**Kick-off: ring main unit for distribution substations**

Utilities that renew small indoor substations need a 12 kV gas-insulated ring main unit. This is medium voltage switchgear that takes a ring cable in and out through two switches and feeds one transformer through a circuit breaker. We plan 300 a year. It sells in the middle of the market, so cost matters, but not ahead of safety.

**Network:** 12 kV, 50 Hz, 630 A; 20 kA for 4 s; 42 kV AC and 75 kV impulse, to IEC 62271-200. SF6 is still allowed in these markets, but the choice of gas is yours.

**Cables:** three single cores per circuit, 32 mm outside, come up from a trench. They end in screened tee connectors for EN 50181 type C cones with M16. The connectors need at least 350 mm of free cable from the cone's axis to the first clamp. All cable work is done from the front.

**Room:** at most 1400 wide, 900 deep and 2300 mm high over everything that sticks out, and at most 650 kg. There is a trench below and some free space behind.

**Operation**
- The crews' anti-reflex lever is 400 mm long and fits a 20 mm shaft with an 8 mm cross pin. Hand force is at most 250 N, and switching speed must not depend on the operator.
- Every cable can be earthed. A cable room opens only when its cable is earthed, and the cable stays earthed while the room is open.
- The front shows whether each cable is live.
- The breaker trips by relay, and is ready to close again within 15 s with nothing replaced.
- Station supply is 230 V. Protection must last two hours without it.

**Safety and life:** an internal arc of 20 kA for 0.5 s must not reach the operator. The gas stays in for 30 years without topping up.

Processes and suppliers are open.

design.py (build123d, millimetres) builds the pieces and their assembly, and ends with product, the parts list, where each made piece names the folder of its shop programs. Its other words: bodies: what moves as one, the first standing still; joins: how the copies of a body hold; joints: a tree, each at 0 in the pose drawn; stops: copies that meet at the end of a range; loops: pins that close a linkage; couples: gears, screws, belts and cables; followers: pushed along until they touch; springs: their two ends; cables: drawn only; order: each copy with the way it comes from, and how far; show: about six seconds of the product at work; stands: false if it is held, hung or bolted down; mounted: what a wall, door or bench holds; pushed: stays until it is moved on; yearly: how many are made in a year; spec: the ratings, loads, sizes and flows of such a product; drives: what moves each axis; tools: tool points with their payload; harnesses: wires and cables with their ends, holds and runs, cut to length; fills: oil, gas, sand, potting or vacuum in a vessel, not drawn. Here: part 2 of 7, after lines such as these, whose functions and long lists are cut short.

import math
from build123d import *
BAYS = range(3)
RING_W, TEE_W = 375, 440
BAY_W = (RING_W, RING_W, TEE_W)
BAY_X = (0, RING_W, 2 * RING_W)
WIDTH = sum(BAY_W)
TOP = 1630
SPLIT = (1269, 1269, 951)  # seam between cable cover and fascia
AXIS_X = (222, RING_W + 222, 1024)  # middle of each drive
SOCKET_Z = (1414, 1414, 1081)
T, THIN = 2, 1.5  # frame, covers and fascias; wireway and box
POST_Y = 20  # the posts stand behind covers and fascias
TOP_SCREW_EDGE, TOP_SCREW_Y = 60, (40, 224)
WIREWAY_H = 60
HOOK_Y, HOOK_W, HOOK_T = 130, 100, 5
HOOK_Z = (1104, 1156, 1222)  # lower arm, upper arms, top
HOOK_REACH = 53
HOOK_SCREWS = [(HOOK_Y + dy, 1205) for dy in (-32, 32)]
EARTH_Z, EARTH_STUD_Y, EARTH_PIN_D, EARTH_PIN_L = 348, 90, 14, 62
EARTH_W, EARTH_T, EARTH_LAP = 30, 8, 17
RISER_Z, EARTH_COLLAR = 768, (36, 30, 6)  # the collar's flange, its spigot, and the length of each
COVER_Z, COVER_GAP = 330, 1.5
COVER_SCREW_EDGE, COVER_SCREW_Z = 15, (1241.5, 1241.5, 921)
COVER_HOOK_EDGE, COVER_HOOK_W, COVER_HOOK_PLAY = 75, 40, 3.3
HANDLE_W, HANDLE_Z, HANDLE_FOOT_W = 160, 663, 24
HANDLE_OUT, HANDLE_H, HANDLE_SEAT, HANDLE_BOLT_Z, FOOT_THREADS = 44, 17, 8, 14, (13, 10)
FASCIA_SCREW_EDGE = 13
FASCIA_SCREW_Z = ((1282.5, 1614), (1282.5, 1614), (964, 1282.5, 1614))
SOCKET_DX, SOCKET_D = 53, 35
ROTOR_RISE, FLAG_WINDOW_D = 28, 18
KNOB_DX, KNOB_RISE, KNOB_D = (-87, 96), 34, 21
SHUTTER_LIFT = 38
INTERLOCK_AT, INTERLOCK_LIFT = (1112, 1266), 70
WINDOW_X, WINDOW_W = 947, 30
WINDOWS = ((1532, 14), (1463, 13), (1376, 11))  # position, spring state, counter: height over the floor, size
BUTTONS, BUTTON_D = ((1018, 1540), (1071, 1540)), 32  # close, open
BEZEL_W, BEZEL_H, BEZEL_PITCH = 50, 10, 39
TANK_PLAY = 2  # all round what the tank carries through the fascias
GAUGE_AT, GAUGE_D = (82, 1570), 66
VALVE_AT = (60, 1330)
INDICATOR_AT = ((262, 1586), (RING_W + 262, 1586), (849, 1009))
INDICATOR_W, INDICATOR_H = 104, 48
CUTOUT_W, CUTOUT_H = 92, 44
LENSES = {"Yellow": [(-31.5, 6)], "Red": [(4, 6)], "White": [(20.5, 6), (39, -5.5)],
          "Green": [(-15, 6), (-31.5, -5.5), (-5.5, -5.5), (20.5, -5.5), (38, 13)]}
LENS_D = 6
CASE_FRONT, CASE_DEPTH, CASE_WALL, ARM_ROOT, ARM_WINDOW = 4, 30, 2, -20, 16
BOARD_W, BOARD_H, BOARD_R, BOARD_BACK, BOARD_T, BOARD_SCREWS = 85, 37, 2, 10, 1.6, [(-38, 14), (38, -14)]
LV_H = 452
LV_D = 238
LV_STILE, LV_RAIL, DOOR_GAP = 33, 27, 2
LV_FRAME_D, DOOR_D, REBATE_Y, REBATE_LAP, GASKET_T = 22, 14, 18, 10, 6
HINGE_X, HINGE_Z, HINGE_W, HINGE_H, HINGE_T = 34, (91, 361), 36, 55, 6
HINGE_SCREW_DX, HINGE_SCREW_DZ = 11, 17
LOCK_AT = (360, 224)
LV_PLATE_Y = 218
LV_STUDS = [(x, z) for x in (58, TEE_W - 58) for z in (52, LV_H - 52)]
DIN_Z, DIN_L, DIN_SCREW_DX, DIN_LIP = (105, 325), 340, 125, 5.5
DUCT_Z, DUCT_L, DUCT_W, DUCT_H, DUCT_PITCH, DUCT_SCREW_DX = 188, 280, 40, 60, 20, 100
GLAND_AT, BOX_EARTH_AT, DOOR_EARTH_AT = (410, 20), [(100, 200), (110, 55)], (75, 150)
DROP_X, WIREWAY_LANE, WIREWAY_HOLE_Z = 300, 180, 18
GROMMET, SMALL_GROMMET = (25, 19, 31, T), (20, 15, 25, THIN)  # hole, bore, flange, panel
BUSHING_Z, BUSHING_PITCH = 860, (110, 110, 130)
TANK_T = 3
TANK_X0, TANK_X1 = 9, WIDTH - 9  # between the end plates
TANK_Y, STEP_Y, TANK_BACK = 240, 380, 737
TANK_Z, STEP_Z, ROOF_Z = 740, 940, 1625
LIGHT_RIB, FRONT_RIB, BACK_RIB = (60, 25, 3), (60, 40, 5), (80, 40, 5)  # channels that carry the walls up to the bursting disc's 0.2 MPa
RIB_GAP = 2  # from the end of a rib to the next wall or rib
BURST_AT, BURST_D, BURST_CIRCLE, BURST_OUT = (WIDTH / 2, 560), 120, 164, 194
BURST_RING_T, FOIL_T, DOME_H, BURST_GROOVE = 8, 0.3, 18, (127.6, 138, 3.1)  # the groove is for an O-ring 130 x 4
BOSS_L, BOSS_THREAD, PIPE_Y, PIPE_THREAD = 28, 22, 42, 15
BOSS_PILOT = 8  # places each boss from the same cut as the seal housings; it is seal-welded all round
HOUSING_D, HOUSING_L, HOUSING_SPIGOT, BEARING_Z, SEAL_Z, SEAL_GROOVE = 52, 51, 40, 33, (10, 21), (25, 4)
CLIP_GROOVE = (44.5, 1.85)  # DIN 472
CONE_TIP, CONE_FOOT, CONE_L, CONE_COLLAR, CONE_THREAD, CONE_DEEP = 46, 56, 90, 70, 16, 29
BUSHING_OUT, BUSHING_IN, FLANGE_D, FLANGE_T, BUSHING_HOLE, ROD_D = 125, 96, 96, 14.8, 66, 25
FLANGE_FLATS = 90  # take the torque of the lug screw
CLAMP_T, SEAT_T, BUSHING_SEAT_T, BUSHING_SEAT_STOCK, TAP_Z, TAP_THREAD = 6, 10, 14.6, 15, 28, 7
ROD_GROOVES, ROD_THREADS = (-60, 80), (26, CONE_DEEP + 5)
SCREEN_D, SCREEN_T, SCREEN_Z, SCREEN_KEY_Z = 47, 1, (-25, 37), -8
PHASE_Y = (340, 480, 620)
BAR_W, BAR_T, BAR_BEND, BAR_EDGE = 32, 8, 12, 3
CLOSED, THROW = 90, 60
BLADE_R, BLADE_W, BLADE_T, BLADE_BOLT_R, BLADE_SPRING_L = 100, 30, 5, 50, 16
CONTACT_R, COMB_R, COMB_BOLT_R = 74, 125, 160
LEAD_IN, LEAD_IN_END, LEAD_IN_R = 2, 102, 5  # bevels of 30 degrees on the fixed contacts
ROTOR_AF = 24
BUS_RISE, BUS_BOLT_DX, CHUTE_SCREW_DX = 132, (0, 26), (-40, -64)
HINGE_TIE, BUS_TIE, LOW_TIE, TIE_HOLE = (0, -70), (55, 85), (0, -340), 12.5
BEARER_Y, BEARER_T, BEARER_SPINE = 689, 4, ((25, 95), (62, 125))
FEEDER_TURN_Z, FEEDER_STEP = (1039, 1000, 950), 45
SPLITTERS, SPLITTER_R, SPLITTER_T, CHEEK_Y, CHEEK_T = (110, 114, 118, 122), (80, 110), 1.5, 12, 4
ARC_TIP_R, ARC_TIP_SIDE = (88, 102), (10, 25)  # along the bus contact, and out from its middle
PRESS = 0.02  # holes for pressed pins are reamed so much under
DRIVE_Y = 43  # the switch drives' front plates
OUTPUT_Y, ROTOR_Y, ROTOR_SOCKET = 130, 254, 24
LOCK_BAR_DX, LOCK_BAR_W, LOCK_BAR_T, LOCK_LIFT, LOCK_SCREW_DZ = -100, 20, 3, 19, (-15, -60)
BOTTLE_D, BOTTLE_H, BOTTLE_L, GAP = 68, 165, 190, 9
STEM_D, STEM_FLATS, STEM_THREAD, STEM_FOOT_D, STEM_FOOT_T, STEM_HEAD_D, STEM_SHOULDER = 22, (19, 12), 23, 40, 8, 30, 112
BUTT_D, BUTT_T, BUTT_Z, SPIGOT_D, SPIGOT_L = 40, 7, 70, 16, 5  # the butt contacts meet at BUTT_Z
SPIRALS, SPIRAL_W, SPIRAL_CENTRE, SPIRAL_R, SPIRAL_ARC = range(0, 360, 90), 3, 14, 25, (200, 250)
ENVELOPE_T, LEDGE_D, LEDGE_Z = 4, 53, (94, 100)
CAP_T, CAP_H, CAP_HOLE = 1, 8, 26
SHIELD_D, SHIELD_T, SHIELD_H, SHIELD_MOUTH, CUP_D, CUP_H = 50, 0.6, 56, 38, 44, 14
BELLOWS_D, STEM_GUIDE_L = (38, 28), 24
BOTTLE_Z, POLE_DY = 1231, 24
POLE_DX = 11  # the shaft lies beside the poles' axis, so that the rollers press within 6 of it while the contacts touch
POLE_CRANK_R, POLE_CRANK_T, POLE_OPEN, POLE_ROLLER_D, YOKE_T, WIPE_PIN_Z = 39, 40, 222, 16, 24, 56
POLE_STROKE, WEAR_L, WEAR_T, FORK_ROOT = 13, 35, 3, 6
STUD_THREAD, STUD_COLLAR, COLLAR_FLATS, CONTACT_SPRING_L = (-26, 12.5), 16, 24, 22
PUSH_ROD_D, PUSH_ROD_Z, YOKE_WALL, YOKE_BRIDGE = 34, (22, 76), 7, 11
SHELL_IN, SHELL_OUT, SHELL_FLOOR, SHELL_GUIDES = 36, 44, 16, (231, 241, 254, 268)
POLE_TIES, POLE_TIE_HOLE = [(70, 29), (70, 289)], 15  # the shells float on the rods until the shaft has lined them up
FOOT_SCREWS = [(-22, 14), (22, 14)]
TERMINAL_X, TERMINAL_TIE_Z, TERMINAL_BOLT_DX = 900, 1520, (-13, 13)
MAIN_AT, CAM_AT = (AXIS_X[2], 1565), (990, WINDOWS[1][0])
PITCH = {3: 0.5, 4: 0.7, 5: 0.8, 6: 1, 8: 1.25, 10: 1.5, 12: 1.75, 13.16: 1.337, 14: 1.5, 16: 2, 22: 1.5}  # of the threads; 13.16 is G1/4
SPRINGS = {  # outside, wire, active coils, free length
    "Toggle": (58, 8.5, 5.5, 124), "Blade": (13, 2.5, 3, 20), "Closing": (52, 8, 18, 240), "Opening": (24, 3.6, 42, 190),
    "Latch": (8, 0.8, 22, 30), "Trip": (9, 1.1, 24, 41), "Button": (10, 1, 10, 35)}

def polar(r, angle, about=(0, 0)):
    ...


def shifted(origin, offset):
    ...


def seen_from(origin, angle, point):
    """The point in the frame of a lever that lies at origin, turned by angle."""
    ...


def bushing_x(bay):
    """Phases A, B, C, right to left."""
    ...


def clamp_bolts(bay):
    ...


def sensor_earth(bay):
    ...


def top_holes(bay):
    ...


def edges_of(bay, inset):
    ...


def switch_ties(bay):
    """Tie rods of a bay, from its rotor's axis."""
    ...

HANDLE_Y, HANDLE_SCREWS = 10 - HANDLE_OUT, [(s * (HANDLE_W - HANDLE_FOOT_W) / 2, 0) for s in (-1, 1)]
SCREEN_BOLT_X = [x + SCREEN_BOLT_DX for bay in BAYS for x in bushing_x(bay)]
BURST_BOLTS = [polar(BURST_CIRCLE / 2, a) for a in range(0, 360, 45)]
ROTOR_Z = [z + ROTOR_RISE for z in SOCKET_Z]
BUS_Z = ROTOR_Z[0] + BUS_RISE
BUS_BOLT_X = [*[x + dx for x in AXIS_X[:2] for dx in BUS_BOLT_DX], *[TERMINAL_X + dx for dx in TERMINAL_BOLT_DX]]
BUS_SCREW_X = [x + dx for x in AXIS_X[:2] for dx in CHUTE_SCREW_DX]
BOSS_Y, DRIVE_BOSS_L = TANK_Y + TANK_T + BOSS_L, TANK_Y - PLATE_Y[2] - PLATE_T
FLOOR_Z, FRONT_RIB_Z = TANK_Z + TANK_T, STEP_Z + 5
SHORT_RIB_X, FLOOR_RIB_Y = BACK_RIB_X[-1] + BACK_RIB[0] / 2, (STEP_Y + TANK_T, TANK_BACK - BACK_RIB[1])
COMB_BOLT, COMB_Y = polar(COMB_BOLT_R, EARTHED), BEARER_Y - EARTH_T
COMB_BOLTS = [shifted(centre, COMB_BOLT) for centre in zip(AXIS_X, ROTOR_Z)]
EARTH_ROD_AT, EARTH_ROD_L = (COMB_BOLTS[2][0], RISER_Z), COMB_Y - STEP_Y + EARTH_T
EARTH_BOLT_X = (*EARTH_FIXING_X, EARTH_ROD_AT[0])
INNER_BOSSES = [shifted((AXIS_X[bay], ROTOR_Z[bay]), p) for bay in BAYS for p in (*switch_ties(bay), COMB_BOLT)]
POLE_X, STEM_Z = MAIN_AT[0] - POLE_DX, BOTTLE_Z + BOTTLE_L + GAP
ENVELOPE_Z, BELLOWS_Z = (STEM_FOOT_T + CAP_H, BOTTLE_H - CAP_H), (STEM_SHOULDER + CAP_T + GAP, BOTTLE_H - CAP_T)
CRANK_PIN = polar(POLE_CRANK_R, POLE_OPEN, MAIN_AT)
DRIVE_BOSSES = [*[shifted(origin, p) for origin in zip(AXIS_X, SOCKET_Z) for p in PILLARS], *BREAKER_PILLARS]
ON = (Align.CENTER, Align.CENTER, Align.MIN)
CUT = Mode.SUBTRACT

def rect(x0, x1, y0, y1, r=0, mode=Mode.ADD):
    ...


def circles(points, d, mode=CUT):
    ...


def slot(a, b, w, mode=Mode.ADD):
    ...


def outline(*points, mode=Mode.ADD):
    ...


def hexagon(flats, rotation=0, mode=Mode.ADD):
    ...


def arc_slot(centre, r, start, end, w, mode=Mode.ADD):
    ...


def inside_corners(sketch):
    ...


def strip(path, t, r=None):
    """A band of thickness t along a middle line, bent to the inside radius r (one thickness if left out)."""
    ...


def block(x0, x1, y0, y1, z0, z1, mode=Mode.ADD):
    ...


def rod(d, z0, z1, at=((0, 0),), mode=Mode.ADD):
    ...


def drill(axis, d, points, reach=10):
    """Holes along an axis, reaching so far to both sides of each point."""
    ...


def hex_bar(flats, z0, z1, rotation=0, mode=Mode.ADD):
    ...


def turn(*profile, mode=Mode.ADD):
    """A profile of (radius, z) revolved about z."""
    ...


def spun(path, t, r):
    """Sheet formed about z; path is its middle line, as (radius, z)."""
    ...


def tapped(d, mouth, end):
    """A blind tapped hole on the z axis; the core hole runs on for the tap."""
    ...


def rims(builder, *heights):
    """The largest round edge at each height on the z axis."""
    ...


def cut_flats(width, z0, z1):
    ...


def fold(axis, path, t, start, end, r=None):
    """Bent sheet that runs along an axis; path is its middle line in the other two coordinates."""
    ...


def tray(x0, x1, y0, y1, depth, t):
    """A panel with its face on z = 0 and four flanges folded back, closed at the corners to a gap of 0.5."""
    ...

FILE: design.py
def make_lever_hook():
    """Takes the operating lever and the charging crank, which are loose tools."""
    (low, high, top), h = HOOK_Z, HOOK_T / 2
    y0, y1 = HOOK_Y - HOOK_W / 2, HOOK_Y + HOOK_W / 2
    with BuildPart() as hook:
        block(-HOOK_T, 0, y0, y1, high + 20, top)
        for y, z, reach, tip in ((y0, high, HOOK_REACH, 31), (HOOK_Y - 14, low, HOOK_REACH, 24), (y1 - 28, high, HOOK_REACH - HOOK_T, 31)):
            fold("Y", [(-h, top), (-h, z + h), (h - reach, z + h), (h - reach, z + tip)], HOOK_T, y, y + 28)
        drill("X", 6, [(0, y, z) for y, z in HOOK_SCREWS])
    return hook.part


# Earthing


def make_earth_bar():
    x, y = T + EARTH_T / 2, STEP_Y - EARTH_T / 2
    with BuildPart() as bar:
        fold("Z", [(x, EARTH_STUD_Y - EARTH_LAP), (x, y), (WIDTH - 90, y)], EARTH_T, -EARTH_W / 2, EARTH_W / 2, r=BAR_BEND)
        drill("X", EARTH_PIN_D + 0.1, [(x, EARTH_STUD_Y, 0)])
        drill("Y", 11, [(at, y, 0) for at in EARTH_BOLT_X])
        drill("Y", 8, [(at, y, 0) for at in SCREEN_BOLT_X])
    return bar.part


def make_earth_riser():
    with BuildPart() as bar:
        with BuildSketch():
            rect(-EARTH_W / 2, EARTH_W / 2, -EARTH_LAP, RISER_Z - EARTH_Z + EARTH_LAP)
            circles([(0, 0)], 11)
            circles([(0, RISER_Z - EARTH_Z)], 13)
        extrude(amount=EARTH_T)
    return bar.part


def make_earth_terminal():
    """Pin for the station's earth clamp, brazed by torch into the bar with its full section."""
    with BuildPart() as pin:
        rod(EARTH_PIN_D, -T - EARTH_T, EARTH_PIN_L)
        fillet(rims(pin, EARTH_PIN_L), 5)
        chamfer(rims(pin, -T - EARTH_T), 0.5)
    return pin.part


# Cable covers and fascias, drawn as seen from the front with their face on z = 0


def cable_cover(bay):
    w = BAY_W[bay]
    with BuildPart() as cover:
        tray(COVER_GAP, w - COVER_GAP, COVER_Z, SPLIT[bay] - COVER_GAP, POST_Y, T)
        drill("Z", 4.5, [(x, COVER_SCREW_Z[bay], 0) for x in (COVER_SCREW_EDGE, w - COVER_SCREW_EDGE)])
        drill("Z", 6.6, [((w + s * (HANDLE_W - HANDLE_FOOT_W)) / 2, HANDLE_Z + HANDLE_BOLT_Z, 0) for s in (-1, 1)])
    return cover.part


def make_tall_cover():
    return cable_cover(0)


def make_short_cover():
    return cable_cover(2)


def make_cover_hook():
    """Rests on the sill, and catches behind it when the cover is tipped forward."""
    h = T / 2
    y = POST_Y + T + COVER_HOOK_PLAY + h
    with BuildPart() as hook:
        fold("X", [(T + h, 40), (T + h, h), (y, h), (y, -8)], T, -COVER_HOOK_W / 2, COVER_HOOK_W / 2)
    return hook.part


def make_cover_lug():
    """The lock bar drops through its slot unless the cable is earthed; its ramp lifts the feeler."""
    h = T / 2
    crest = (DRIVE_Y + 11, -h)
    with BuildPart() as lug:
        fold("X", [(T + h, -40), (T + h, -h), crest, polar(24, -30, crest)], T, -20, 20)
        block(-LOCK_BAR_W / 2 - 2, LOCK_BAR_W / 2 + 2, DRIVE_Y - LOCK_BAR_T - 2, DRIVE_Y + 2, -T, 0, CUT)
    return lug.part


def handle_section():
    with BuildSketch() as side:
        outline((0, 0), (0, 25), (-18, 25), (-HANDLE_OUT, 13), (-HANDLE_OUT, 0))
        fillet([v for v in side.vertices() if v.X < -1 and v.Y > 1], 8)
    return side.sketch


def make_handle_foot():
    with BuildPart() as foot:
        extrude(Plane.YZ * handle_section(), HANDLE_FOOT_W / 2, both=True)
        fillet([e for e in foot.edges() if abs(e.center().X) > 1 and e.center().Z > 1 and e.center().Y < -1], 2)
        drill("Y", 6, [(0, 0, HANDLE_BOLT_Z)], FOOT_THREADS[0])
        drill("Y", 5, [(0, 0, HANDLE_BOLT_Z)], FOOT_THREADS[0] + 2 * PITCH[6])
        drill("Z", 5, [(0, HANDLE_Y, 0)], FOOT_THREADS[1])
        drill("Z", 4.2, [(0, HANDLE_Y, 0)], FOOT_THREADS[1] + 2 * PITCH[5])
    return foot.part


def handle_casting():
    """Parted at half its height."""
    inner, half = HANDLE_W / 2 - HANDLE_FOOT_W, HANDLE_H / 2
    parting = Plane.XY.offset(-half)
    with BuildPart() as bar:
        with BuildSketch(Plane.YZ) as section:
            outline((-9, -half), (9, -half), (8.7, -1), (-8.7, -1))
            fillet(section.vertices().group_by(Axis.Y)[-1], 4)
        extrude(amount=inner + 3, both=True)
        with BuildSketch(parting):
            for s in (-1, 1):
                rect(s * inner, s * (HANDLE_W / 2 - 1), -10, 10, 2)
        extrude(amount=half, taper=2)
        mirror(about=parting)
    return bar.part


def make_handle_bar():
    with BuildPart() as bar:
        add(handle_casting())
        rod(5.5, -HANDLE_H, 0, HANDLE_SCREWS, CUT)
        rod(10, -HANDLE_H, -HANDLE_SEAT, HANDLE_SCREWS, CUT)
    return bar.part


def slider_opening(x, z, lift):
    """The knob passes through the round ends."""
    rect(x - 9.5, x + 9.5, z, z + lift)
    circles([(x, z), (x, z + lift)], KNOB_D + 1, Mode.ADD)


def fascia(bay):
    w, x, z = BAY_W[bay], AXIS_X[bay] - BAY_X[bay], SOCKET_Z[bay]
    with BuildPart() as panel:
        tray(0.5, w - 0.5, SPLIT[bay] + 1, TOP - 0.5, POST_Y, T)
        with BuildSketch():
            circles([(at, height) for at in (FASCIA_SCREW_EDGE, w - FASCIA_SCREW_EDGE) for height in FASCIA_SCREW_Z[bay]], 4.5, Mode.ADD)
            circles([(x - SOCKET_DX, z), (x + SOCKET_DX, z)], SOCKET_D, Mode.ADD)
            circles([(x, z + ROTOR_RISE)], FLAG_WINDOW_D, Mode.ADD)
            for dx in KNOB_DX:
                slider_opening(x + dx, z + KNOB_RISE, SHUTTER_LIFT)
            with Locations((INDICATOR_AT[bay][0] - BAY_X[bay], INDICATOR_AT[bay][1])):
                Rectangle(CUTOUT_W, CUTOUT_H)
        extrude(amount=-T, mode=CUT)
    return panel.part


def make_gauge_fascia():
    with BuildPart() as panel:
        add(fascia(0))
        drill("Z", GAUGE_D + 2 * TANK_PLAY, [(*GAUGE_AT, 0)])
    return panel.part


def make_switch_fascia():
    return fascia(1)


def bezel_screws(x=0, z=0):
    return [(x + a * BEZEL_PITCH / 2, z + b * BEZEL_PITCH / 2) for a in (-1, 1) for b in (-1, 1)]


def make_breaker_fascia():
    with BuildPart() as panel:
        add(fascia(2))
        with BuildSketch(Plane((-BAY_X[2], 0, 0))):
            slider_opening(*INTERLOCK_AT, INTERLOCK_LIFT)
            for z, h in WINDOWS:
                rect(WINDOW_X - WINDOW_W / 2, WINDOW_X + WINDOW_W / 2, z - h / 2, z + h / 2, 1)
            circles(BUTTONS, BUTTON_D + 2 * TANK_PLAY + 1, Mode.ADD)
            circles([at for button in BUTTONS for at in bezel_screws(*button)], 3, Mode.ADD)
        extrude(amount=-T, mode=CUT)
    return panel.part


def make_button_bezel():
    with BuildPart() as bezel:
        with BuildSketch():
            RectangleRounded(BEZEL_W, BEZEL_W, 4)
            Circle(BUTTON_D / 2 + TANK_PLAY, mode=CUT)
            circles(bezel_screws(), 3.4)
        extrude(amount=BEZEL_H)
        rod(6.5, BEZEL_H - 3, BEZEL_H, bezel_screws(), CUT)
    return bezel.part


def case_room():
    with BuildPart() as room:
        with BuildSketch(Plane.XY.offset(-CASE_DEPTH)):
            RectangleRounded(CUTOUT_W - 4.4, CUTOUT_H - 4.4, 1.5)
        extrude(amount=CASE_DEPTH + CASE_FRONT - CASE_WALL, taper=0.6)
    return room.part


def make_indicator_case():
    """A tray behind a hollow rim; two sprung arms catch behind the fascia."""
    floor, edge = CASE_FRONT - CASE_WALL, CUTOUT_H / 2
    with BuildPart() as case:
        with BuildSketch():
            RectangleRounded(INDICATOR_W, INDICATOR_H, 2)
        extrude(amount=CASE_FRONT, taper=2)
        with BuildSketch():
            for s in (-1, 1):
                rect(s * CUTOUT_W / 2, s * (INDICATOR_W / 2 - CASE_WALL), -edge, edge, 1)
        extrude(amount=floor, taper=2, mode=CUT)
        with BuildSketch():
            RectangleRounded(CUTOUT_W - 0.4, CUTOUT_H - 0.4, 3)
        extrude(amount=-CASE_DEPTH, taper=0.6)
        with BuildSketch(Plane.YZ):
            for s in (-1, 1):  # barbs
                outline((s * (edge - 0.6), -T - 0.1), (s * (edge + 0.6), -T - 0.2), (s * (edge + 0.6), -T - 1), (s * (edge - 0.6), -8))
        extrude(amount=7, both=True)
        add(case_room(), mode=CUT)
        with BuildSketch(Plane.XZ):
            rect(-ARM_WINDOW / 2, ARM_WINDOW / 2, ARM_ROOT, 0)
            rect(-6, 6, ARM_ROOT, -T - 0.1, mode=CUT)
        extrude(amount=INDICATOR_H, both=True, mode=CUT)
        with BuildSketch(Plane.XY.offset(floor)):
            circles(BOARD_SCREWS, 6, Mode.ADD)
        extrude(amount=-floor - BOARD_BACK, taper=0.6)
        with Locations(*[(*at, -BOARD_BACK) for at in BOARD_SCREWS]):
            Cone(1.25, 1.1, BOARD_BACK + floor, align=ON, mode=CUT)
        rod(LENS_D, floor, CASE_FRONT, [at for points in LENSES.values() for at in points], CUT)
    return case.part


def make_lens():
    with BuildPart() as lens:
        rod(LENS_D - 0.2, 0, 3.5)
        fillet(rims(lens, 3.5), 1.5)
        rod(LENS_D + 1.5, -1, 0)
        turn((0, -1), (1.8, -1), (1.5, 1.8), (0, 1.8), mode=CUT)
    return lens.part


def make_indicator_board():
    with BuildPart() as board:
        with BuildSketch():
            RectangleRounded(BOARD_W, BOARD_H, BOARD_R)
            circles(BOARD_SCREWS, 3.2)
        extrude(amount=BOARD_T)
    return board.part


# Low-voltage box


def door_opening(inset, r=0, mode=CUT):
    rect(LV_STILE + inset, TEE_W - LV_STILE - inset, LV_RAIL + inset, LV_H - LV_RAIL - inset, r, mode)


def hinge_screws(side):
    return [(HINGE_X + side * HINGE_SCREW_DX, z + s * HINGE_SCREW_DZ) for z in HINGE_Z for s in (-1, 1)]


def make_box_front():
    with BuildPart() as frame:
        tray(0, TEE_W, 0, LV_H, LV_FRAME_D, THIN)
        with BuildSketch():
            door_opening(0, 1, Mode.ADD)
            circles(hinge_screws(-1), 4.5, Mode.ADD)
        extrude(amount=-THIN, mode=CUT)
    return frame.part


def make_box_rebate():
    with BuildPart() as rebate:
        with BuildSketch():
            rect(THIN, TEE_W - THIN, THIN, LV_H - THIN, 2)
            door_opening(REBATE_LAP, 4)
            circles(hinge_screws(-1), 10)  # for the key
        extrude(amount=THIN)
    return rebate.part


def make_door_gasket():
    with BuildPart() as gasket:
        with BuildSketch():
            door_opening(-3, 4, Mode.ADD)
            door_opening(REBATE_LAP - 1, 4)
        extrude(amount=GASKET_T)
    return gasket.part


def make_box_body():
    h = THIN / 2
    with BuildPart() as body:
        fold("Z", [(h, LV_FRAME_D), (h, LV_D - h), (TEE_W - h, LV_D - h), (TEE_W - h, LV_FRAME_D)], THIN, 0, LV_H)
        drill("X", SMALL_GROMMET[0], [(0, WIREWAY_LANE, WIREWAY_HOLE_Z)])
        drill("Y", 16.3, [(GLAND_AT[0], LV_D, GLAND_AT[1])])  # gland hole M16
    return body.part


def make_box_roof():
    with BuildPart() as roof:
        with BuildSketch() as plan:
            rect(THIN, TEE_W - THIN, LV_FRAME_D, LV_D - THIN)
            fillet(plan.vertices().group_by(Axis.Y)[-1], THIN)
        extrude(amount=THIN)
    return roof.part


def make_box_floor():
    with BuildPart() as floor:
        add(make_box_roof())
        drill("Z", 6.6, [(x, y, 0) for x in (TOP_SCREW_EDGE, TEE_W - TOP_SCREW_EDGE) for y in TOP_SCREW_Y])
        drill("Z", GROMMET[2] + 3, [(*at, 0) for at in top_holes(2)])
    return floor.part


def make_box_door():
    x, z = LV_STILE + DOOR_GAP, LV_RAIL + DOOR_GAP
    with BuildPart() as door:
        tray(x, TEE_W - x, z, LV_H - z, DOOR_D, THIN)
        with BuildSketch():
            with Locations(LOCK_AT):
                Circle(11.2)
                Rectangle(20.3, 24, mode=Mode.INTERSECT)
            circles(hinge_screws(1), 4.5, Mode.ADD)
        extrude(amount=-THIN, mode=CUT)
    return door.part


def make_mounting_plate():
    (x, z), foot, face = LV_STUDS[0], LV_D - THIN - T / 2, LV_PLATE_Y + T / 2
    half = [(x - 11, foot), (x + 15, foot), (x + 15, face)]
    with BuildPart() as plate:
        fold("Z", [*half, *[(TEE_W - u, v) for u, v in half[::-1]]], T, z - 12, LV_H - z + 12)
        drill("Y", 8, [(u, foot, v) for u, v in LV_STUDS], T)
        drill("Y", 4, [(TEE_W / 2 + s * dx, face, v) for dx, v in [*[(DIN_SCREW_DX, v) for v in DIN_Z], (DUCT_SCREW_DX, DUCT_Z)] for s in (-1, 1)])
    return plate.part


# Gas tank: six plates of 3 mm stainless steel


def make_tank_front():
    h = TANK_T / 2
    with BuildPart() as wall:
        fold("X", [(TANK_Y + h, ROOF_Z), (TANK_Y + h, STEP_Z + h), (STEP_Y + h, STEP_Z + h), (STEP_Y + h, TANK_Z + TANK_T)], TANK_T, TANK_X0, TANK_X1, r=4)
        drill("Y", BUSHING_HOLE, [(x, STEP_Y, BUSHING_Z) for bay in BAYS for x in bushing_x(bay)])
        drill("Y", EARTH_COLLAR[1] + 0.2, [(EARTH_ROD_AT[0], STEP_Y, RISER_Z)])
        drill("Y", HOUSING_SPIGOT + 0.2, [(x, TANK_Y, z) for x, z in [*zip(AXIS_X, ROTOR_Z), MAIN_AT]])
        drill("Y", 12.2, [(x, TANK_Y, z) for x, z in (GAUGE_AT, VALVE_AT)])
        drill("Y", BOSS_PILOT + 0.2, [(x, TANK_Y, z) for x, z in INNER_BOSSES + DRIVE_BOSSES])
    return wall.part


def make_tank_roof():
    with BuildPart() as roof:
        with BuildSketch():
            rect(TANK_X0, TANK_X1, TOP_SCREW_Y[1] - 12, TANK_BACK)  # its lip ties the tank to the top plates
            circles([(x, TOP_SCREW_Y[1]) for bay in BAYS for x in edges_of(bay, TOP_SCREW_EDGE)], 6.6)
        extrude(amount=TANK_T)
    return roof.part


def make_tank_floor():
    with BuildPart() as floor:
        with BuildSketch():
            rect(TANK_X0, TANK_X1, STEP_Y, TANK_BACK)
            circles([BURST_AT], BURST_D)
        extrude(amount=TANK_T)
    return floor.part


def make_tank_end():
    top = TOP + WIREWAY_H - 6
    with BuildPart() as end:
        with BuildSketch(Plane.YZ) as side:
            outline((TANK_Y, top), (TANK_Y, STEP_Z), (STEP_Y, STEP_Z), (STEP_Y, TANK_Z), (TANK_BACK, TANK_Z), (TANK_BACK, top))
            fillet(side.vertices().group_by(Axis.Y)[-1], 20)
            circles([(TANK_Y + 45, top - 34), (TANK_BACK - 135, top - 34)], 30)  # lifting holes
        extrude(amount=TANK_T)
    return end.part


def make_tank_back():
    with BuildPart() as back_plate:
        with BuildSketch():
            rect(TANK_X0 - TANK_T, TANK_X1 + TANK_T, TANK_Z, ROOF_Z + TANK_T)
        extrude(amount=TANK_T)
    return back_plate.part


def rib(section, span):
    """Stock channel, welded on with its legs."""
    w, h, t = section
    with BuildPart() as channel:
        with BuildSketch(Plane.YZ):
            rect(-w / 2, w / 2, 0, h)
            rect(t - w / 2, w / 2 - t, 0, h - t, mode=CUT)
        extrude(amount=span / 2 - RIB_GAP, both=True)
    return channel.part


def make_back_rib():
    return rib(BACK_RIB, ROOF_Z - FLOOR_Z)


def make_short_rib():
    """Lies flat behind the breaker's poles, from the last back rib to the end plate."""
    return rib(LIGHT_RIB, TANK_X1 - SHORT_RIB_X)


def make_front_rib():
    return rib(FRONT_RIB, ROOF_Z - FRONT_RIB_Z)


def make_cross_rib():
    return rib(LIGHT_RIB, TANK_BACK - TANK_Y - TANK_T)


def make_floor_rib():
    return rib(LIGHT_RIB, FLOOR_RIB_Y[1] - FLOOR_RIB_Y[0])


def boss(d, length, screw):
    with BuildPart() as post:
        rod(d, 0, length)
        rod(BOSS_PILOT, 0.5 - TANK_T, 0)
        chamfer(rims(post, 0.5 - TANK_T, length), 0.5)
        tapped(screw, length, length - BOSS_THREAD)
    return post.part


def make_inner_boss():
    return boss(25, BOSS_L, 12)


def make_drive_boss():
    return boss(20, DRIVE_BOSS_L, 8)


def make_nut_plate():
    with BuildPart() as plate:
        with BuildSketch():
            RectangleRounded(40, 22, 3)
            Circle(3, mode=CUT)
        extrude(amount=CLAMP_T)
    return plate.part


def make_earth_collar():
    """Brazed gas-tight on the earth rod, and then welded into the wall."""
    flange, spigot, length = EARTH_COLLAR
    with BuildPart() as collar:
        rod(flange, 0, length)
        rod(spigot, -length, 0)
        chamfer(rims(collar, -length, length), 0.5)
        rod(ROD_D + 0.1, -length, length, mode=CUT)
    return collar.part


def make_earth_rod():
    """Leads the earthing switches' current through the wall in copper."""
    with BuildPart() as conductor:
        rod(ROD_D, 0, EARTH_ROD_L)
        chamfer(rims(conductor, 0, EARTH_ROD_L), 0.5)
        tapped(12, 0, ROD_THREADS[0])
        tapped(12, EARTH_ROD_L, EARTH_ROD_L - ROD_THREADS[0])
    return conductor.part


def make_seal_housing():
    """A bearing 6004 under a circlip outside, two greased O-rings toward the gas."""
    (d, w), clip = SEAL_GROOVE, BEARING_Z + 12
    with BuildPart() as housing:
        rod(HOUSING_D, 0, HOUSING_L)
        rod(HOUSING_SPIGOT, -2 * TANK_T, 0)
        chamfer(rims(housing, -2 * TANK_T, HOUSING_L), 0.8)
        turn((0, -2 * TANK_T), (11, -2 * TANK_T), (10.1, -4), (10.1, BEARING_Z - 2), (18, BEARING_Z - 2), (18, BEARING_Z), (21, BEARING_Z),
             (21, HOUSING_L - 1), (21.5, HOUSING_L), (0, HOUSING_L), mode=CUT)
        rod(CLIP_GROOVE[0], clip, clip + CLIP_GROOVE[1], mode=CUT)
        for z in SEAL_Z:
            rod(d, z - w / 2, z + w / 2, mode=CUT)
    return housing.part


def make_gas_pipe():
    length = TANK_Y - PIPE_Y
    with BuildPart() as pipe:
        rod(20, 0, length)
        rod(12, -TANK_T - 1, 0)
        chamfer(rims(pipe, -TANK_T - 1, length), 0.5)
        rod(8, -TANK_T - 1, length, mode=CUT)
        tapped(13.16, length, length - PIPE_THREAD)  # G1/4
    return pipe.part


def burst_flange(thickness, hole):
    with BuildPart() as ring:
        with BuildSketch():
            Circle(BURST_OUT / 2)
            Circle(BURST_D / 2, mode=CUT)
            circles(BURST_BOLTS, hole)
        extrude(amount=thickness)
    return ring.part


def make_burst_ring():
    return burst_flange(BURST_RING_T, 9)


def make_burst_seat():
    """Welded under the floor at both rims, and tapped M8 between the two seams."""
    inner, outer, depth = BURST_GROOVE
    with BuildPart() as seat:
        add(burst_flange(SEAT_T, 8))
        with BuildSketch(Plane.XY.offset(SEAT_T)):
            Circle(outer / 2)
            Circle(inner / 2, mode=CUT)
        extrude(amount=-depth, mode=CUT)
    return seat.part


# Cable bushings: z = 0 on the tank wall, the cone toward +z


def make_bushing_rod():
    with BuildPart() as conductor:
        rod(ROD_D, -BUSHING_IN, BUSHING_OUT)
        fillet(rims(conductor, -BUSHING_IN), 1)
        with Locations(*[(0, 0, z) for z in ROD_GROOVES]):  # grooves key it in the resin
            Torus(ROD_D / 2 + 1.5, 3, mode=CUT)
        tapped(12, -BUSHING_IN, ROD_THREADS[0] - BUSHING_IN)
        tapped(CONE_THREAD, BUSHING_OUT, BUSHING_OUT - ROD_THREADS[1])
    return conductor.part


def make_bushing_screen():
    """Grades the field at the tank wall and feeds the voltage indicator; the resin keys through its holes."""
    with BuildPart() as screen:
        rod(SCREEN_D, *SCREEN_Z)
        rod(SCREEN_D - 2 * SCREEN_T, *SCREEN_Z, mode=CUT)
        drill("Y", 8, [(0, -SCREEN_D / 2, TAP_Z)])
        drill("X", 8, [(0, 0, SCREEN_KEY_Z)], SCREEN_D)
    return screen.part


def make_screen_tap():
    with BuildPart() as tap:
        rod(8, SCREEN_D / 2 - 1, CONE_COLLAR / 2)
        tapped(4, CONE_COLLAR / 2, CONE_COLLAR / 2 - TAP_THREAD)
    return tap.part


def make_bushing():
    foot = BUSHING_OUT - CONE_L
    with BuildPart() as body:
        # outer cone, EN 50181 type C
        turn((0, BUSHING_OUT), (CONE_TIP / 2, BUSHING_OUT), (CONE_FOOT / 2, foot), (CONE_COLLAR / 2, foot), (CONE_COLLAR / 2, FLANGE_T), (FLANGE_D / 2, FLANGE_T),
             (FLANGE_D / 2, 0), (BUSHING_HOLE / 2 - 0.5, 0), (BUSHING_HOLE / 2 - 1.5, -32), (21, 11 - BUSHING_IN), (0, 11 - BUSHING_IN))
        ends = body.edges().filter_by(GeomType.CIRCLE).sort_by(Axis.Z)
        fillet([ends[0], ends[-1]], 2)
        cut_flats(FLANGE_FLATS, 0, FLANGE_T)
        turn((36.3, 0), (41.5, 0), (41.5, 3.1), (36.3, 3.1), mode=CUT)  # O-ring 75 x 4
        add(make_bushing_screen(), mode=CUT)
        drill("Y", 8, [(0, -CONE_COLLAR / 2, TAP_Z)], (CONE_COLLAR - SCREEN_D) / 2 + 1)
        add(make_bushing_rod(), mode=CUT)
        rod(CONE_THREAD + 1, -BUSHING_IN, BUSHING_OUT, mode=CUT)
    return body.part


def bushing_plate(bay, bore, hole, thickness):
    pitch = BUSHING_PITCH[bay]
    with BuildPart() as plate:  # stainless, so that no magnetic ring lies round a phase
        with BuildSketch():
            RectangleRounded(2 * pitch + 120, 132, 10)
            with GridLocations(pitch, 0, 3, 1):
                add(bore, mode=CUT)
            circles(clamp_bolts(bay), hole)
        extrude(amount=thickness)
    return plate.part


def bushing_seat(bay, thickness):
    """Stiffens the wall, keys the flanges, and is tapped M8. It is ground 0.2 thinner than the flanges; the clamp plate is drawn down on it."""
    return bushing_plate(bay, two_flats(FLANGE_D + 1, FLANGE_FLATS + 0.5), 8, thickness)


def clamp_plate(bay):
    with BuildSketch() as bore:
        Circle(CONE_COLLAR / 2 + 1)
    with BuildPart() as plate:
        add(bushing_plate(bay, bore.sketch, 9, CLAMP_T))
        drill("Z", 4, [(*sensor_earth(bay), 0)])
    return plate.part


def make_ring_bushing_seat(thickness=BUSHING_SEAT_T):
    return bushing_seat(0, thickness)


def make_tee_bushing_seat(thickness=BUSHING_SEAT_T):
    return bushing_seat(2, thickness)


def make_ring_clamp_plate():
    return clamp_plate(0)


def make_tee_clamp_plate():
    return clamp_plate(2)


# Three-position switches. Flat pieces lie in xy as seen from the front, about the rotor's axis.


def feeder(bay, phase):
    """The blades' hinge contact, run on as a bar to the bushing."""
    x, end = bushing_x(bay)[phase] - AXIS_X[bay], BUSHING_Z - ROTOR_Z[bay]
    level, h = FEEDER_TURN_Z[phase] - ROTOR_Z[bay], BAR_T / 2
    step, offset = level - FEEDER_STEP, PHASE_Y[phase] - PHASE_Y[1]
    ties = [HINGE_TIE, LOW_TIE] if bay < 2 else [HINGE_TIE]
    with BuildPart() as bar:
        with BuildSketch():
            add(strip([(0, 0), (0, level), (x, level), (x, step + BAR_BEND + BAR_T - 2)] if offset else [(0, 0), (0, level), (x, level - 70), (x, end)], BAR_W, 6))
            Circle(28)
            circles(ties, 44, Mode.ADD)
            circles(ties, TIE_HOLE)
            Circle(15, mode=CUT)
        extrude(amount=BAR_T)
        if offset:
            fold("X", [(step + BAR_BEND + BAR_T, h), (step, h), (step, offset + h), (end, offset + h)], BAR_T, x - BAR_W / 2, x + BAR_W / 2, r=BAR_BEND)
        rod(BAR_W + 4, offset, offset + BAR_T, [(x, end)])
        drill("Z", 13, [(x, end, offset + h)])
    return bar.part


def make_ring_feeder_a():
    return feeder(0, 0)


def make_ring_feeder_b():
    return feeder(0, 1)


def make_ring_feeder_c():
    return feeder(0, 2)


def make_tee_feeder_a():
    return feeder(2, 0)


def make_tee_feeder_b():
    return feeder(2, 1)


def make_tee_feeder_c():
    return feeder(2, 2)


def make_blade():
    with BuildPart() as blade:
        with BuildSketch():
            rect(0, BLADE_R - 0.5, -BLADE_W / 2, BLADE_W / 2, 8)
            Circle(26)
            hexagon(ROTOR_AF + 0.2, mode=CUT)
            circles([(BLADE_BOLT_R, 0)], 6.4)
        extrude(amount=BLADE_T)
    return blade.part

def lead_in(edge, way):
    """Bevels on both faces of a contact that lies along x, at the edge where the blades run on."""
    depth = LEAD_IN_R / math.tan(math.radians(30))
    for z in (LEAD_IN - LEAD_IN_R, BAR_T - LEAD_IN + LEAD_IN_R):
        with BuildSketch(Plane.YZ.offset(LEAD_IN_END)) as bevel:
            outline((edge, z - LEAD_IN_R), (edge + way * depth, z), (edge, z + LEAD_IN_R))
        extrude(bevel.sketch, CONTACT_R - LEAD_IN_END - 1, mode=CUT)
        with Locations(Plane((LEAD_IN_END, edge, z), (0, 0, 1), (0, way, 0))):
            Cone(LEAD_IN_R, 0, depth, align=ON, mode=CUT)


def make_bus_contact(bevelled=True):
    """Drawn lying along x, as the blades meet it."""
    tie, bolts = seen_from((0, 0), CLOSED, BUS_TIE), [(BUS_RISE, -dx) for dx in BUS_BOLT_DX]
    with BuildPart() as contact:
        with BuildSketch():
            rect(CONTACT_R, BUS_RISE + BAR_W / 2, -BAR_W / 2, BAR_W / 2, 6)
            slot(*bolts, BAR_W)
            slot(bolts[1], tie, BAR_W)
            circles(bolts, 9)
            circles([tie], TIE_HOLE)
            rect(ARC_TIP_R[0] - 0.1, ARC_TIP_R[1] + 0.1, *ARC_TIP_SIDE, mode=CUT)
        extrude(amount=BAR_T)
        if bevelled:
            lead_in(BAR_W / 2, -1)
    return contact.part


def make_arcing_tip():
    """Brazed into the bus contact. The blades meet it first and leave it last, so the arc is struck on it, between the splitters' legs."""
    root, edge = ARC_TIP_SIDE
    bevel = edge - LEAD_IN / math.tan(math.radians(30))
    with BuildPart() as tip:
        with BuildSketch(Plane.YZ.offset(ARC_TIP_R[0])):
            outline((root, 0), (bevel, 0), (edge, LEAD_IN), (edge, BAR_T - LEAD_IN), (bevel, BAR_T), (root, BAR_T))
        extrude(amount=ARC_TIP_R[1] - ARC_TIP_R[0])
    return tip.part


def make_earth_contact(bevelled=True):
    with BuildPart() as contact:
        with BuildSketch() as face:
            rect(CONTACT_R, COMB_R, -BAR_W / 2, BAR_W / 2)
            fillet(face.vertices().group_by(Axis.X)[0], 6)
            rect(COMB_R, COMB_R + BAR_T, -10, 10)  # tenon, brazed into the comb
        extrude(amount=BAR_T)
        if bevelled:
            lead_in(-BAR_W / 2, 1)
    return contact.part


def make_earth_comb():
    x, h, length = COMB_R + BAR_T / 2, BAR_T / 2, COMB_Y - BOSS_Y
    with BuildPart() as comb:
        fold("Y", [(COMB_BOLT_R + 20, h), (x, h), (x, length - h), (COMB_BOLT_R + 20, length - h)], BAR_T, -20, 20, r=BAR_BEND)
        with Locations(*[(x, 0, COMB_Y - y) for y in PHASE_Y]):
            Box(BAR_T, 20.2, BAR_T + 0.2, mode=CUT)
        drill("Z", 13, [(COMB_BOLT_R, 0, h), (COMB_BOLT_R, 0, length - h)])
    return comb.part


def make_earth_link():
    """Joins the three combs and the earth rod; it dips under the first bay's tie rod."""
    path = [COMB_BOLTS[0], (AXIS_X[0], COMB_BOLTS[0][1] - 50), *COMB_BOLTS[1:], EARTH_ROD_AT]
    with BuildPart() as link:
        with BuildSketch():
            for a, b in zip(path, path[1:]):
                slot(a, b, EARTH_W)
            circles([*COMB_BOLTS, EARTH_ROD_AT], EARTH_W + 13, Mode.ADD)
            circles([*COMB_BOLTS, EARTH_ROD_AT], 13)
        extrude(amount=EARTH_T)
    return link.part


def make_busbar():
    """Round-edged bar; its ends are rounded like the edges."""
    with BuildPart() as bar:
        with BuildSketch():
            slot((min(BUS_SCREW_X), 0), (max(BUS_BOLT_X), 0), BAR_W)
        extrude(amount=BAR_T)
        fillet(bar.edges().filter_by(Plane.XY), BAR_EDGE)
        rod(9, 0, BAR_T, [(x, 0) for x in BUS_BOLT_X], CUT)
        rod(5, 0, BAR_T, [(x, 0) for x in BUS_SCREW_X], CUT)
    return bar.part


def chute_cheek(ear):
    """Alumina-filled resin: arced SF6 would etch glass fibre."""
    inner, outer = SPLITTER_R
    with BuildPart() as cheek:
        with BuildSketch() as face:
            outline((0, 0), polar(2 * outer, SPLITTERS[0] - 3), polar(2 * outer, SPLITTERS[-1] + 3))
            Circle(outer + 5, mode=Mode.INTERSECT)
            Circle(inner - 5, mode=CUT)
            fillet(face.vertices(), 2)
            if ear:
                rect(CHUTE_SCREW_DX[1] - 8, CHUTE_SCREW_DX[0] + 8, BUS_RISE - 10, BUS_RISE + 10, 5)
                rect(CHUTE_SCREW_DX[1] + 6, CHUTE_SCREW_DX[0] - 1, inner + 12, BUS_RISE)
                fillet(inside_corners(face), 3.5)
                circles([(dx, BUS_RISE) for dx in CHUTE_SCREW_DX], 5.5)
            with Locations(*[Location(polar((inner + outer) / 2, a), a) for a in SPLITTERS]):
                SlotCenterToCenter(outer - inner, SPLITTER_T + 0.1, mode=CUT)
        extrude(amount=CHEEK_T)
    return cheek.part


def make_chute_carrier():
    return chute_cheek(True)


def make_chute_cheek():
    return chute_cheek(False)


def make_splitter_plate():
    with BuildPart() as plate:
        with BuildSketch(Plane.XZ):
            rect(*SPLITTER_R, -CHEEK_Y - CHEEK_T, CHEEK_Y + CHEEK_T)
            rect(0, BLADE_R + 2, -BAR_T / 2 - BLADE_T - 1.5, BAR_T / 2 + BLADE_T + 1.5, 2, CUT)
        extrude(amount=SPLITTER_T / 2, both=True)
    return plate.part


def make_rotor_shaft():
    length = BEARER_Y - 1.5 - ROTOR_Y
    with BuildPart() as shaft:
        hex_bar(ROTOR_AF, 0, length)
        rod(15.95, length, length + 15)
        chamfer(shaft.edges().sort_by(Axis.Z)[-1], 1)
    return shaft.part


def insulator(length, sheds):
    with BuildPart() as sleeve:
        with BuildSketch(Plane.XZ):
            rect(TIE_HOLE / 2, 14, 0, length)
            for k in range(sheds):
                z = length * (k + 1) / (sheds + 1)
                outline((14, z - 4), (20, z - 2), (20, z + 2), (14, z + 4))
        revolve(axis=Axis.Z)
    return sleeve.part


def make_end_insulator():
    return insulator(PHASE_Y[0] - BAR_T / 2 - BOSS_Y, 2)


def make_phase_insulator():
    return insulator(PHASE_Y[1] - PHASE_Y[0] - BAR_T, 4)


def bearer(bay):
    """Hangs from the roof, clear of the live screws, and holds the rear ends of rotor, tie rods and earth comb."""
    holes, (x0, x1) = [*switch_ties(bay), COMB_BOLT], BEARER_SPINE[bay == 2]
    with BuildPart() as plate:
        with BuildSketch():
            rect(x0, x1, min(z for _, z in holes) - 35, ROOF_Z - ROTOR_Z[bay], 4)
            circles(holes, 32, Mode.ADD)
            for x, z in [(0, 0), *[at for at in holes if at[0] < x0]]:
                slot((x, z), (x0, z), 48)
            circles(holes, 13)
            Circle(9, mode=CUT)
        extrude(amount=BEARER_T)
    return plate.part


def make_ring_bearer():
    return bearer(0)


def make_tee_bearer():
    return bearer(2)


def tube(outer, inner, length):
    with BuildPart() as sleeve:
        with BuildSketch():
            Circle(outer / 2)
            Circle(inner / 2, mode=CUT)
        extrude(amount=length)
    return sleeve.part


def coil_spring(name, length):
    outer, wire, *_ = SPRINGS[name]
    return tube(outer, outer - 2 * wire, length)


def hooked_spring(name, centres, seats, pins):
    """Its loops lie on seats of two pins, so far apart."""
    wire = SPRINGS[name][1]
    first = (wire + seats[0]) / 2
    with BuildPart() as spring:
        add(coil_spring(name, centres + sum(seats) / 2 + wire))
        for d, z in zip(pins, (first, first + centres)):
            drill("Y", d, [(0, 0, z)], 30)
    return spring.part


def make_blade_spacer():
    return tube(12, 6.4, BAR_T - 0.4)  # keeps the free blades open for the lead-in


def make_blade_spring():
    return coil_spring("Blade", BLADE_SPRING_L)  # 460 N


# Vacuum interrupters: stacked with foils of silver-copper, and brazed shut in one pass of the vacuum furnace


def make_envelope(stock=0):
    """Glazed alumina; its ends and the shield's ledge are ground and metallised."""
    inner, (low, high) = BOTTLE_D / 2 - ENVELOPE_T, LEDGE_Z
    with BuildPart() as envelope:
        with BuildSketch(Plane.XZ):
            rect(inner, BOTTLE_D / 2, ENVELOPE_Z[0] - stock, ENVELOPE_Z[1] + stock)
            outline((inner, low - ENVELOPE_T), (inner, high + stock), (LEDGE_D / 2, high + stock), (LEDGE_D / 2, low))
        revolve(axis=Axis.Z)
    return envelope.part


def make_end_cap():
    """Of a sealing alloy that shrinks with the alumina as the braze cools."""
    h = CAP_T / 2
    with BuildPart() as cap:
        spun([(CAP_HOLE / 2, h), (24, h), (28, CAP_H - h), (BOTTLE_D / 2 - h, CAP_H - h)], CAP_T, 2 * CAP_T)
    return cap.part


def make_vapour_shield():
    """Catches the arc's metal vapour before it reaches the ceramic. z = 0 on the ledge."""
    h = SHIELD_T / 2
    wall = SHIELD_D / 2 + h
    with BuildPart() as shield:
        spun([(SHIELD_MOUTH / 2, h - SHIELD_H), (wall, h - SHIELD_H), (wall, h), (BOTTLE_D / 2 - ENVELOPE_T - h, h)], SHIELD_T, 1.5)
    return shield.part


def make_bellows_cup():
    h = CAP_T / 2
    with BuildPart() as cup:
        spun([(STEM_D / 2, h), (CUP_D / 2 + h, h), (CUP_D / 2 + h, CUP_H)], CAP_T, 2.5)
    return cup.part


def make_bellows():
    return tube(*BELLOWS_D, BELLOWS_Z[1] - BELLOWS_Z[0])


def make_fixed_stem():
    seat, end = STEM_FOOT_T + 3 * CAP_T, BUTT_Z - BUTT_T
    with BuildPart() as stem:
        rod(STEM_FOOT_D, 0, STEM_FOOT_T)
        rod(CAP_HOLE - 0.1, STEM_FOOT_T, seat)
        rod(STEM_D, seat, end)
        fillet(rims(stem, 0), 2)
        chamfer(rims(stem, seat), 1)
        rod(SPIGOT_D, end - SPIGOT_L, end, mode=CUT)
        tapped(10, 0, STEM_THREAD)
    return stem.part


def make_moving_stem():
    """A spanner on its flats keeps the bellows from being twisted as the drive stud is tightened."""
    end, (flats, length) = BUTT_Z + BUTT_T, STEM_FLATS
    with BuildPart() as stem:
        rod(STEM_HEAD_D, end, STEM_SHOULDER)
        rod(STEM_D - 0.06, STEM_SHOULDER, BOTTLE_L)
        chamfer(rims(stem, end), (STEM_HEAD_D - STEM_D) / 2)
        cut_flats(flats, BOTTLE_L - length, BOTTLE_L)
        rod(SPIGOT_D, end, end + SPIGOT_L, mode=CUT)
        tapped(10, BOTTLE_L, BOTTLE_L - STEM_THREAD)
    return stem.part


def make_fixed_contact(slotted=True):
    """Its face lies on z = 0. The spiral arms bend the current, whose own field then drives the arc round the bevelled rim."""
    rim = BUTT_D / 2
    with BuildPart() as contact:
        with BuildSketch() as arms:
            Circle(BUTT_D / 2)
            if slotted:
                for angle in SPIRALS:
                    arc_slot(polar(SPIRAL_CENTRE, angle), SPIRAL_R, angle + SPIRAL_ARC[0], angle + SPIRAL_ARC[1], SPIRAL_W, CUT)
                fillet([v for v in arms.vertices() if abs(math.hypot(v.X, v.Y) - rim) < 1e-3 and abs(v.Y) > 1e-3], 0.8)
        extrude(amount=-BUTT_T)
        turn((rim - 3, 0), (rim + 3, 0), (rim + 3, -3), mode=CUT)
        rod(SPIGOT_D - 0.1, 0.1 - BUTT_T - SPIGOT_L, -BUTT_T)
        rod(SPIGOT_D, -1, 0, mode=CUT)
    return contact.part


def make_moving_contact():
    with BuildPart() as contact:
        add(make_fixed_contact())
        mirror(about=Plane.XZ, mode=Mode.REPLACE)
    return contact.part


def make_stem_guide():
    """Bonded to the upper cap after brazing; z = 0 on the cap."""
    with BuildPart() as guide:
        rod(STEM_FOOT_D, 0, 4)
        rod(CAP_HOLE - 0.1, -STEM_GUIDE_L, 0)
        chamfer(rims(guide, -STEM_GUIDE_L), 0.8)
        rod(STEM_D, -STEM_GUIDE_L, 4, mode=CUT)
    return guide.part


# Breaker poles: z = 0 under the interrupter, on its axis


def make_pole_shell():
    shaft, fin, ties = MAIN_AT[1] - BOTTLE_Z, -POLE_DY, [shifted(p, (POLE_DX, 0)) for p in POLE_TIES]
    wipe_pin = STEM_Z + BAR_T + WIPE_PIN_Z - BOTTLE_Z
    with BuildPart() as shell:
        block(-40, SHELL_OUT, -SHELL_OUT, SHELL_OUT, -BAR_T - SHELL_FLOOR, shaft + 24)
        fillet(shell.edges().filter_by(Axis.Z).group_by(Axis.X)[-1], 10)
        block(-40, SHELL_OUT, -SHELL_OUT, fin + 1.5 * BAR_T, -BAR_T - SHELL_FLOOR, -BAR_T - 10, CUT)  # the disconnector's blades pass here
        for z0, z1 in ((-BAR_T, 140), (148, SHELL_GUIDES[0]), SHELL_GUIDES[1:3], (SHELL_GUIDES[3], shaft + 24)):  # rooms for bottle, braid, push rod and crank
            block(-40, SHELL_IN, -SHELL_IN, SHELL_IN, z0, z1, CUT)
        with BuildSketch(Plane.XY.offset(140)):
            slot((-50, 0), (0, 0), BOTTLE_D + 0.6)
        extrude(amount=8, mode=CUT)
        rod(PUSH_ROD_D + 0.2, SHELL_GUIDES[0], SHELL_GUIDES[3], mode=CUT)  # two webs guide the push rod
        block(-40, 0, -5, 5, wipe_pin - 5, SHELL_GUIDES[3], CUT)
        with BuildSketch(Plane.XZ.offset(-fin)):
            rect(SHELL_IN + 1, ties[0][0] + 22, ties[0][1] - 24, ties[1][1] + 24, 6)
            circles(ties, POLE_TIE_HOLE)
        extrude(amount=BAR_T / 2, both=True)
        with BuildSketch(Plane.XY.offset(-BAR_T)):
            rect(-40, POLE_DX + BAR_W / 2 + 1, fin - BAR_T / 2 - 1, fin + 1.5 * BAR_T)
            Circle(13)
            circles(FOOT_SCREWS, 6.6, Mode.ADD)
        extrude(amount=-SHELL_FLOOR, mode=CUT)
        drill("Y", 23, [(POLE_DX, 0, shaft)], SHELL_OUT)
    return shell.part


def make_pole_contact(bevelled=True):
    """The disconnector's fixed contact, lying along x; the interrupter stands on its foot."""
    x, h = BOTTLE_Z - ROTOR_Z[2] - BAR_T / 2, BAR_T / 2
    with BuildPart() as contact:
        fold("Y", [(CONTACT_R, h), (x, h), (x, -BAR_T - 4)], BAR_T, -BAR_W / 2, BAR_W / 2)
        fillet(contact.edges().filter_by(Axis.Z).group_by(Axis.X)[0], 6)
        with BuildSketch(Plane.YZ.offset(x - h)):
            rect(POLE_DX - 33, POLE_DX + 31, h - POLE_DY - 25, -BAR_T - 4, 6)
        extrude(amount=BAR_T)
        drill("X", 11, [(x, POLE_DX, h - POLE_DY)])
        drill("X", 6, [(x, POLE_DX + u, h - POLE_DY - v) for u, v in FOOT_SCREWS])
        if bevelled:
            lead_in(BAR_W / 2, -1)
    return contact.part


def make_pole_terminal():
    """Joins busbar and braid; z = 0 on the braid."""
    base, h = STEM_Z + BAR_T, BAR_T / 2
    with BuildPart() as terminal:
        fold("X", [(0, BUS_Z + BAR_W / 2 - base), (0, h), (POLE_DY + 18, h)], BAR_T, -26, 26, r=BAR_BEND)
        fillet(terminal.edges().filter_by(Axis.Y).group_by(Axis.Z)[-1] + terminal.edges().filter_by(Axis.Z).group_by(Axis.Y)[-1], 10)
        drill("Y", 9, [(dx, 0, BUS_Z - base) for dx in TERMINAL_BOLT_DX])
        drill("Y", TIE_HOLE, [(0, 0, TERMINAL_TIE_Z - base)])
        drill("Z", 11, [(0, POLE_DY, h)])
    return terminal.part


def make_drive_stud():
    """Its slot gives the wipe, which is set to 3.4 by half turns in the moving stem. A nut on a conical washer then clamps the braid, while a spanner holds the collar."""
    with BuildPart() as stud:
        rod(10, *STUD_THREAD)
        rod(28, STUD_THREAD[1], STUD_COLLAR)
        cut_flats(COLLAR_FLATS, STUD_THREAD[1], STUD_COLLAR)
        rod(13.9, STUD_COLLAR, WIPE_PIN_Z + 10)
        ends = stud.edges().filter_by(GeomType.CIRCLE).sort_by(Axis.Z)
        chamfer([ends[0], ends[-1]], 1)
        with BuildSketch(Plane.YZ):
            slot((0, WIPE_PIN_Z - POLE_STROKE), (0, WIPE_PIN_Z), 8.2)
        extrude(amount=8, both=True, mode=CUT)
    return stud.part


def make_push_rod():
    """Houses the contact spring. The crank's roller runs in its yoke, whose bridge takes the 4 kN jerk that parts the contacts with 100 MPa."""
    x, z = CRANK_PIN[0] - POLE_X, CRANK_PIN[1] - STEM_Z - BAR_T
    (low, top), r, seat = PUSH_ROD_Z, POLE_ROLLER_D / 2, STUD_COLLAR + CONTACT_SPRING_L
    left, right = x - r - 1.5, POLE_DX + r - 1.5
    with BuildPart() as push_rod:
        rod(PUSH_ROD_D, low, top)
        with BuildSketch(Plane.XZ) as yoke:
            outline((left - YOKE_BRIDGE, top), (right + YOKE_BRIDGE, top), (right + YOKE_BRIDGE, z + r + YOKE_WALL), (POLE_DX - 3, z + r + YOKE_WALL),
                    (0, z + r + YOKE_BRIDGE), (left - YOKE_BRIDGE, z + r + YOKE_BRIDGE))
            fillet(inside_corners(yoke), 8)
            rect(left, right, z - r - WEAR_T - 0.1, z + r + 0.15, 4, CUT)
        extrude(amount=YOKE_T / 2, both=True)
        rod(28.6, low, seat, mode=CUT)
        rod(14, seat, top - 5, mode=CUT)
        drill("X", 8, [(0, 0, WIPE_PIN_Z)], PUSH_ROD_D / 2 + 1)
    return push_rod.part


def make_wear_plate():
    with BuildPart() as plate:
        Box(WEAR_L, YOKE_T, WEAR_T, align=(Align.MIN, Align.CENTER, Align.MAX))
    return plate.part


def make_pole_crank():
    """A fork; closed, it stands 8 degrees short of dead centre."""
    end = polar(POLE_CRANK_R, POLE_OPEN)
    with BuildPart() as crank:
        with BuildSketch() as face:
            slot((0, 0), end, 20)
            Circle(20)
            fillet(face.vertices().sort_by_distance((*polar(17, POLE_OPEN), 0))[:2], 10)
            Circle(10, mode=CUT)
            circles([end], 8 - PRESS)
        extrude(amount=POLE_CRANK_T / 2, both=True)
        with BuildSketch():
            rect(-50, 50, -50, -FORK_ROOT)
        extrude(amount=YOKE_T / 2 + 0.2, both=True, mode=CUT)
        drill("X", 6, [(0, 0, 0)], 30)
    return crank.part


def make_pole_roller():
    return tube(POLE_ROLLER_D, 8.05, YOKE_T)
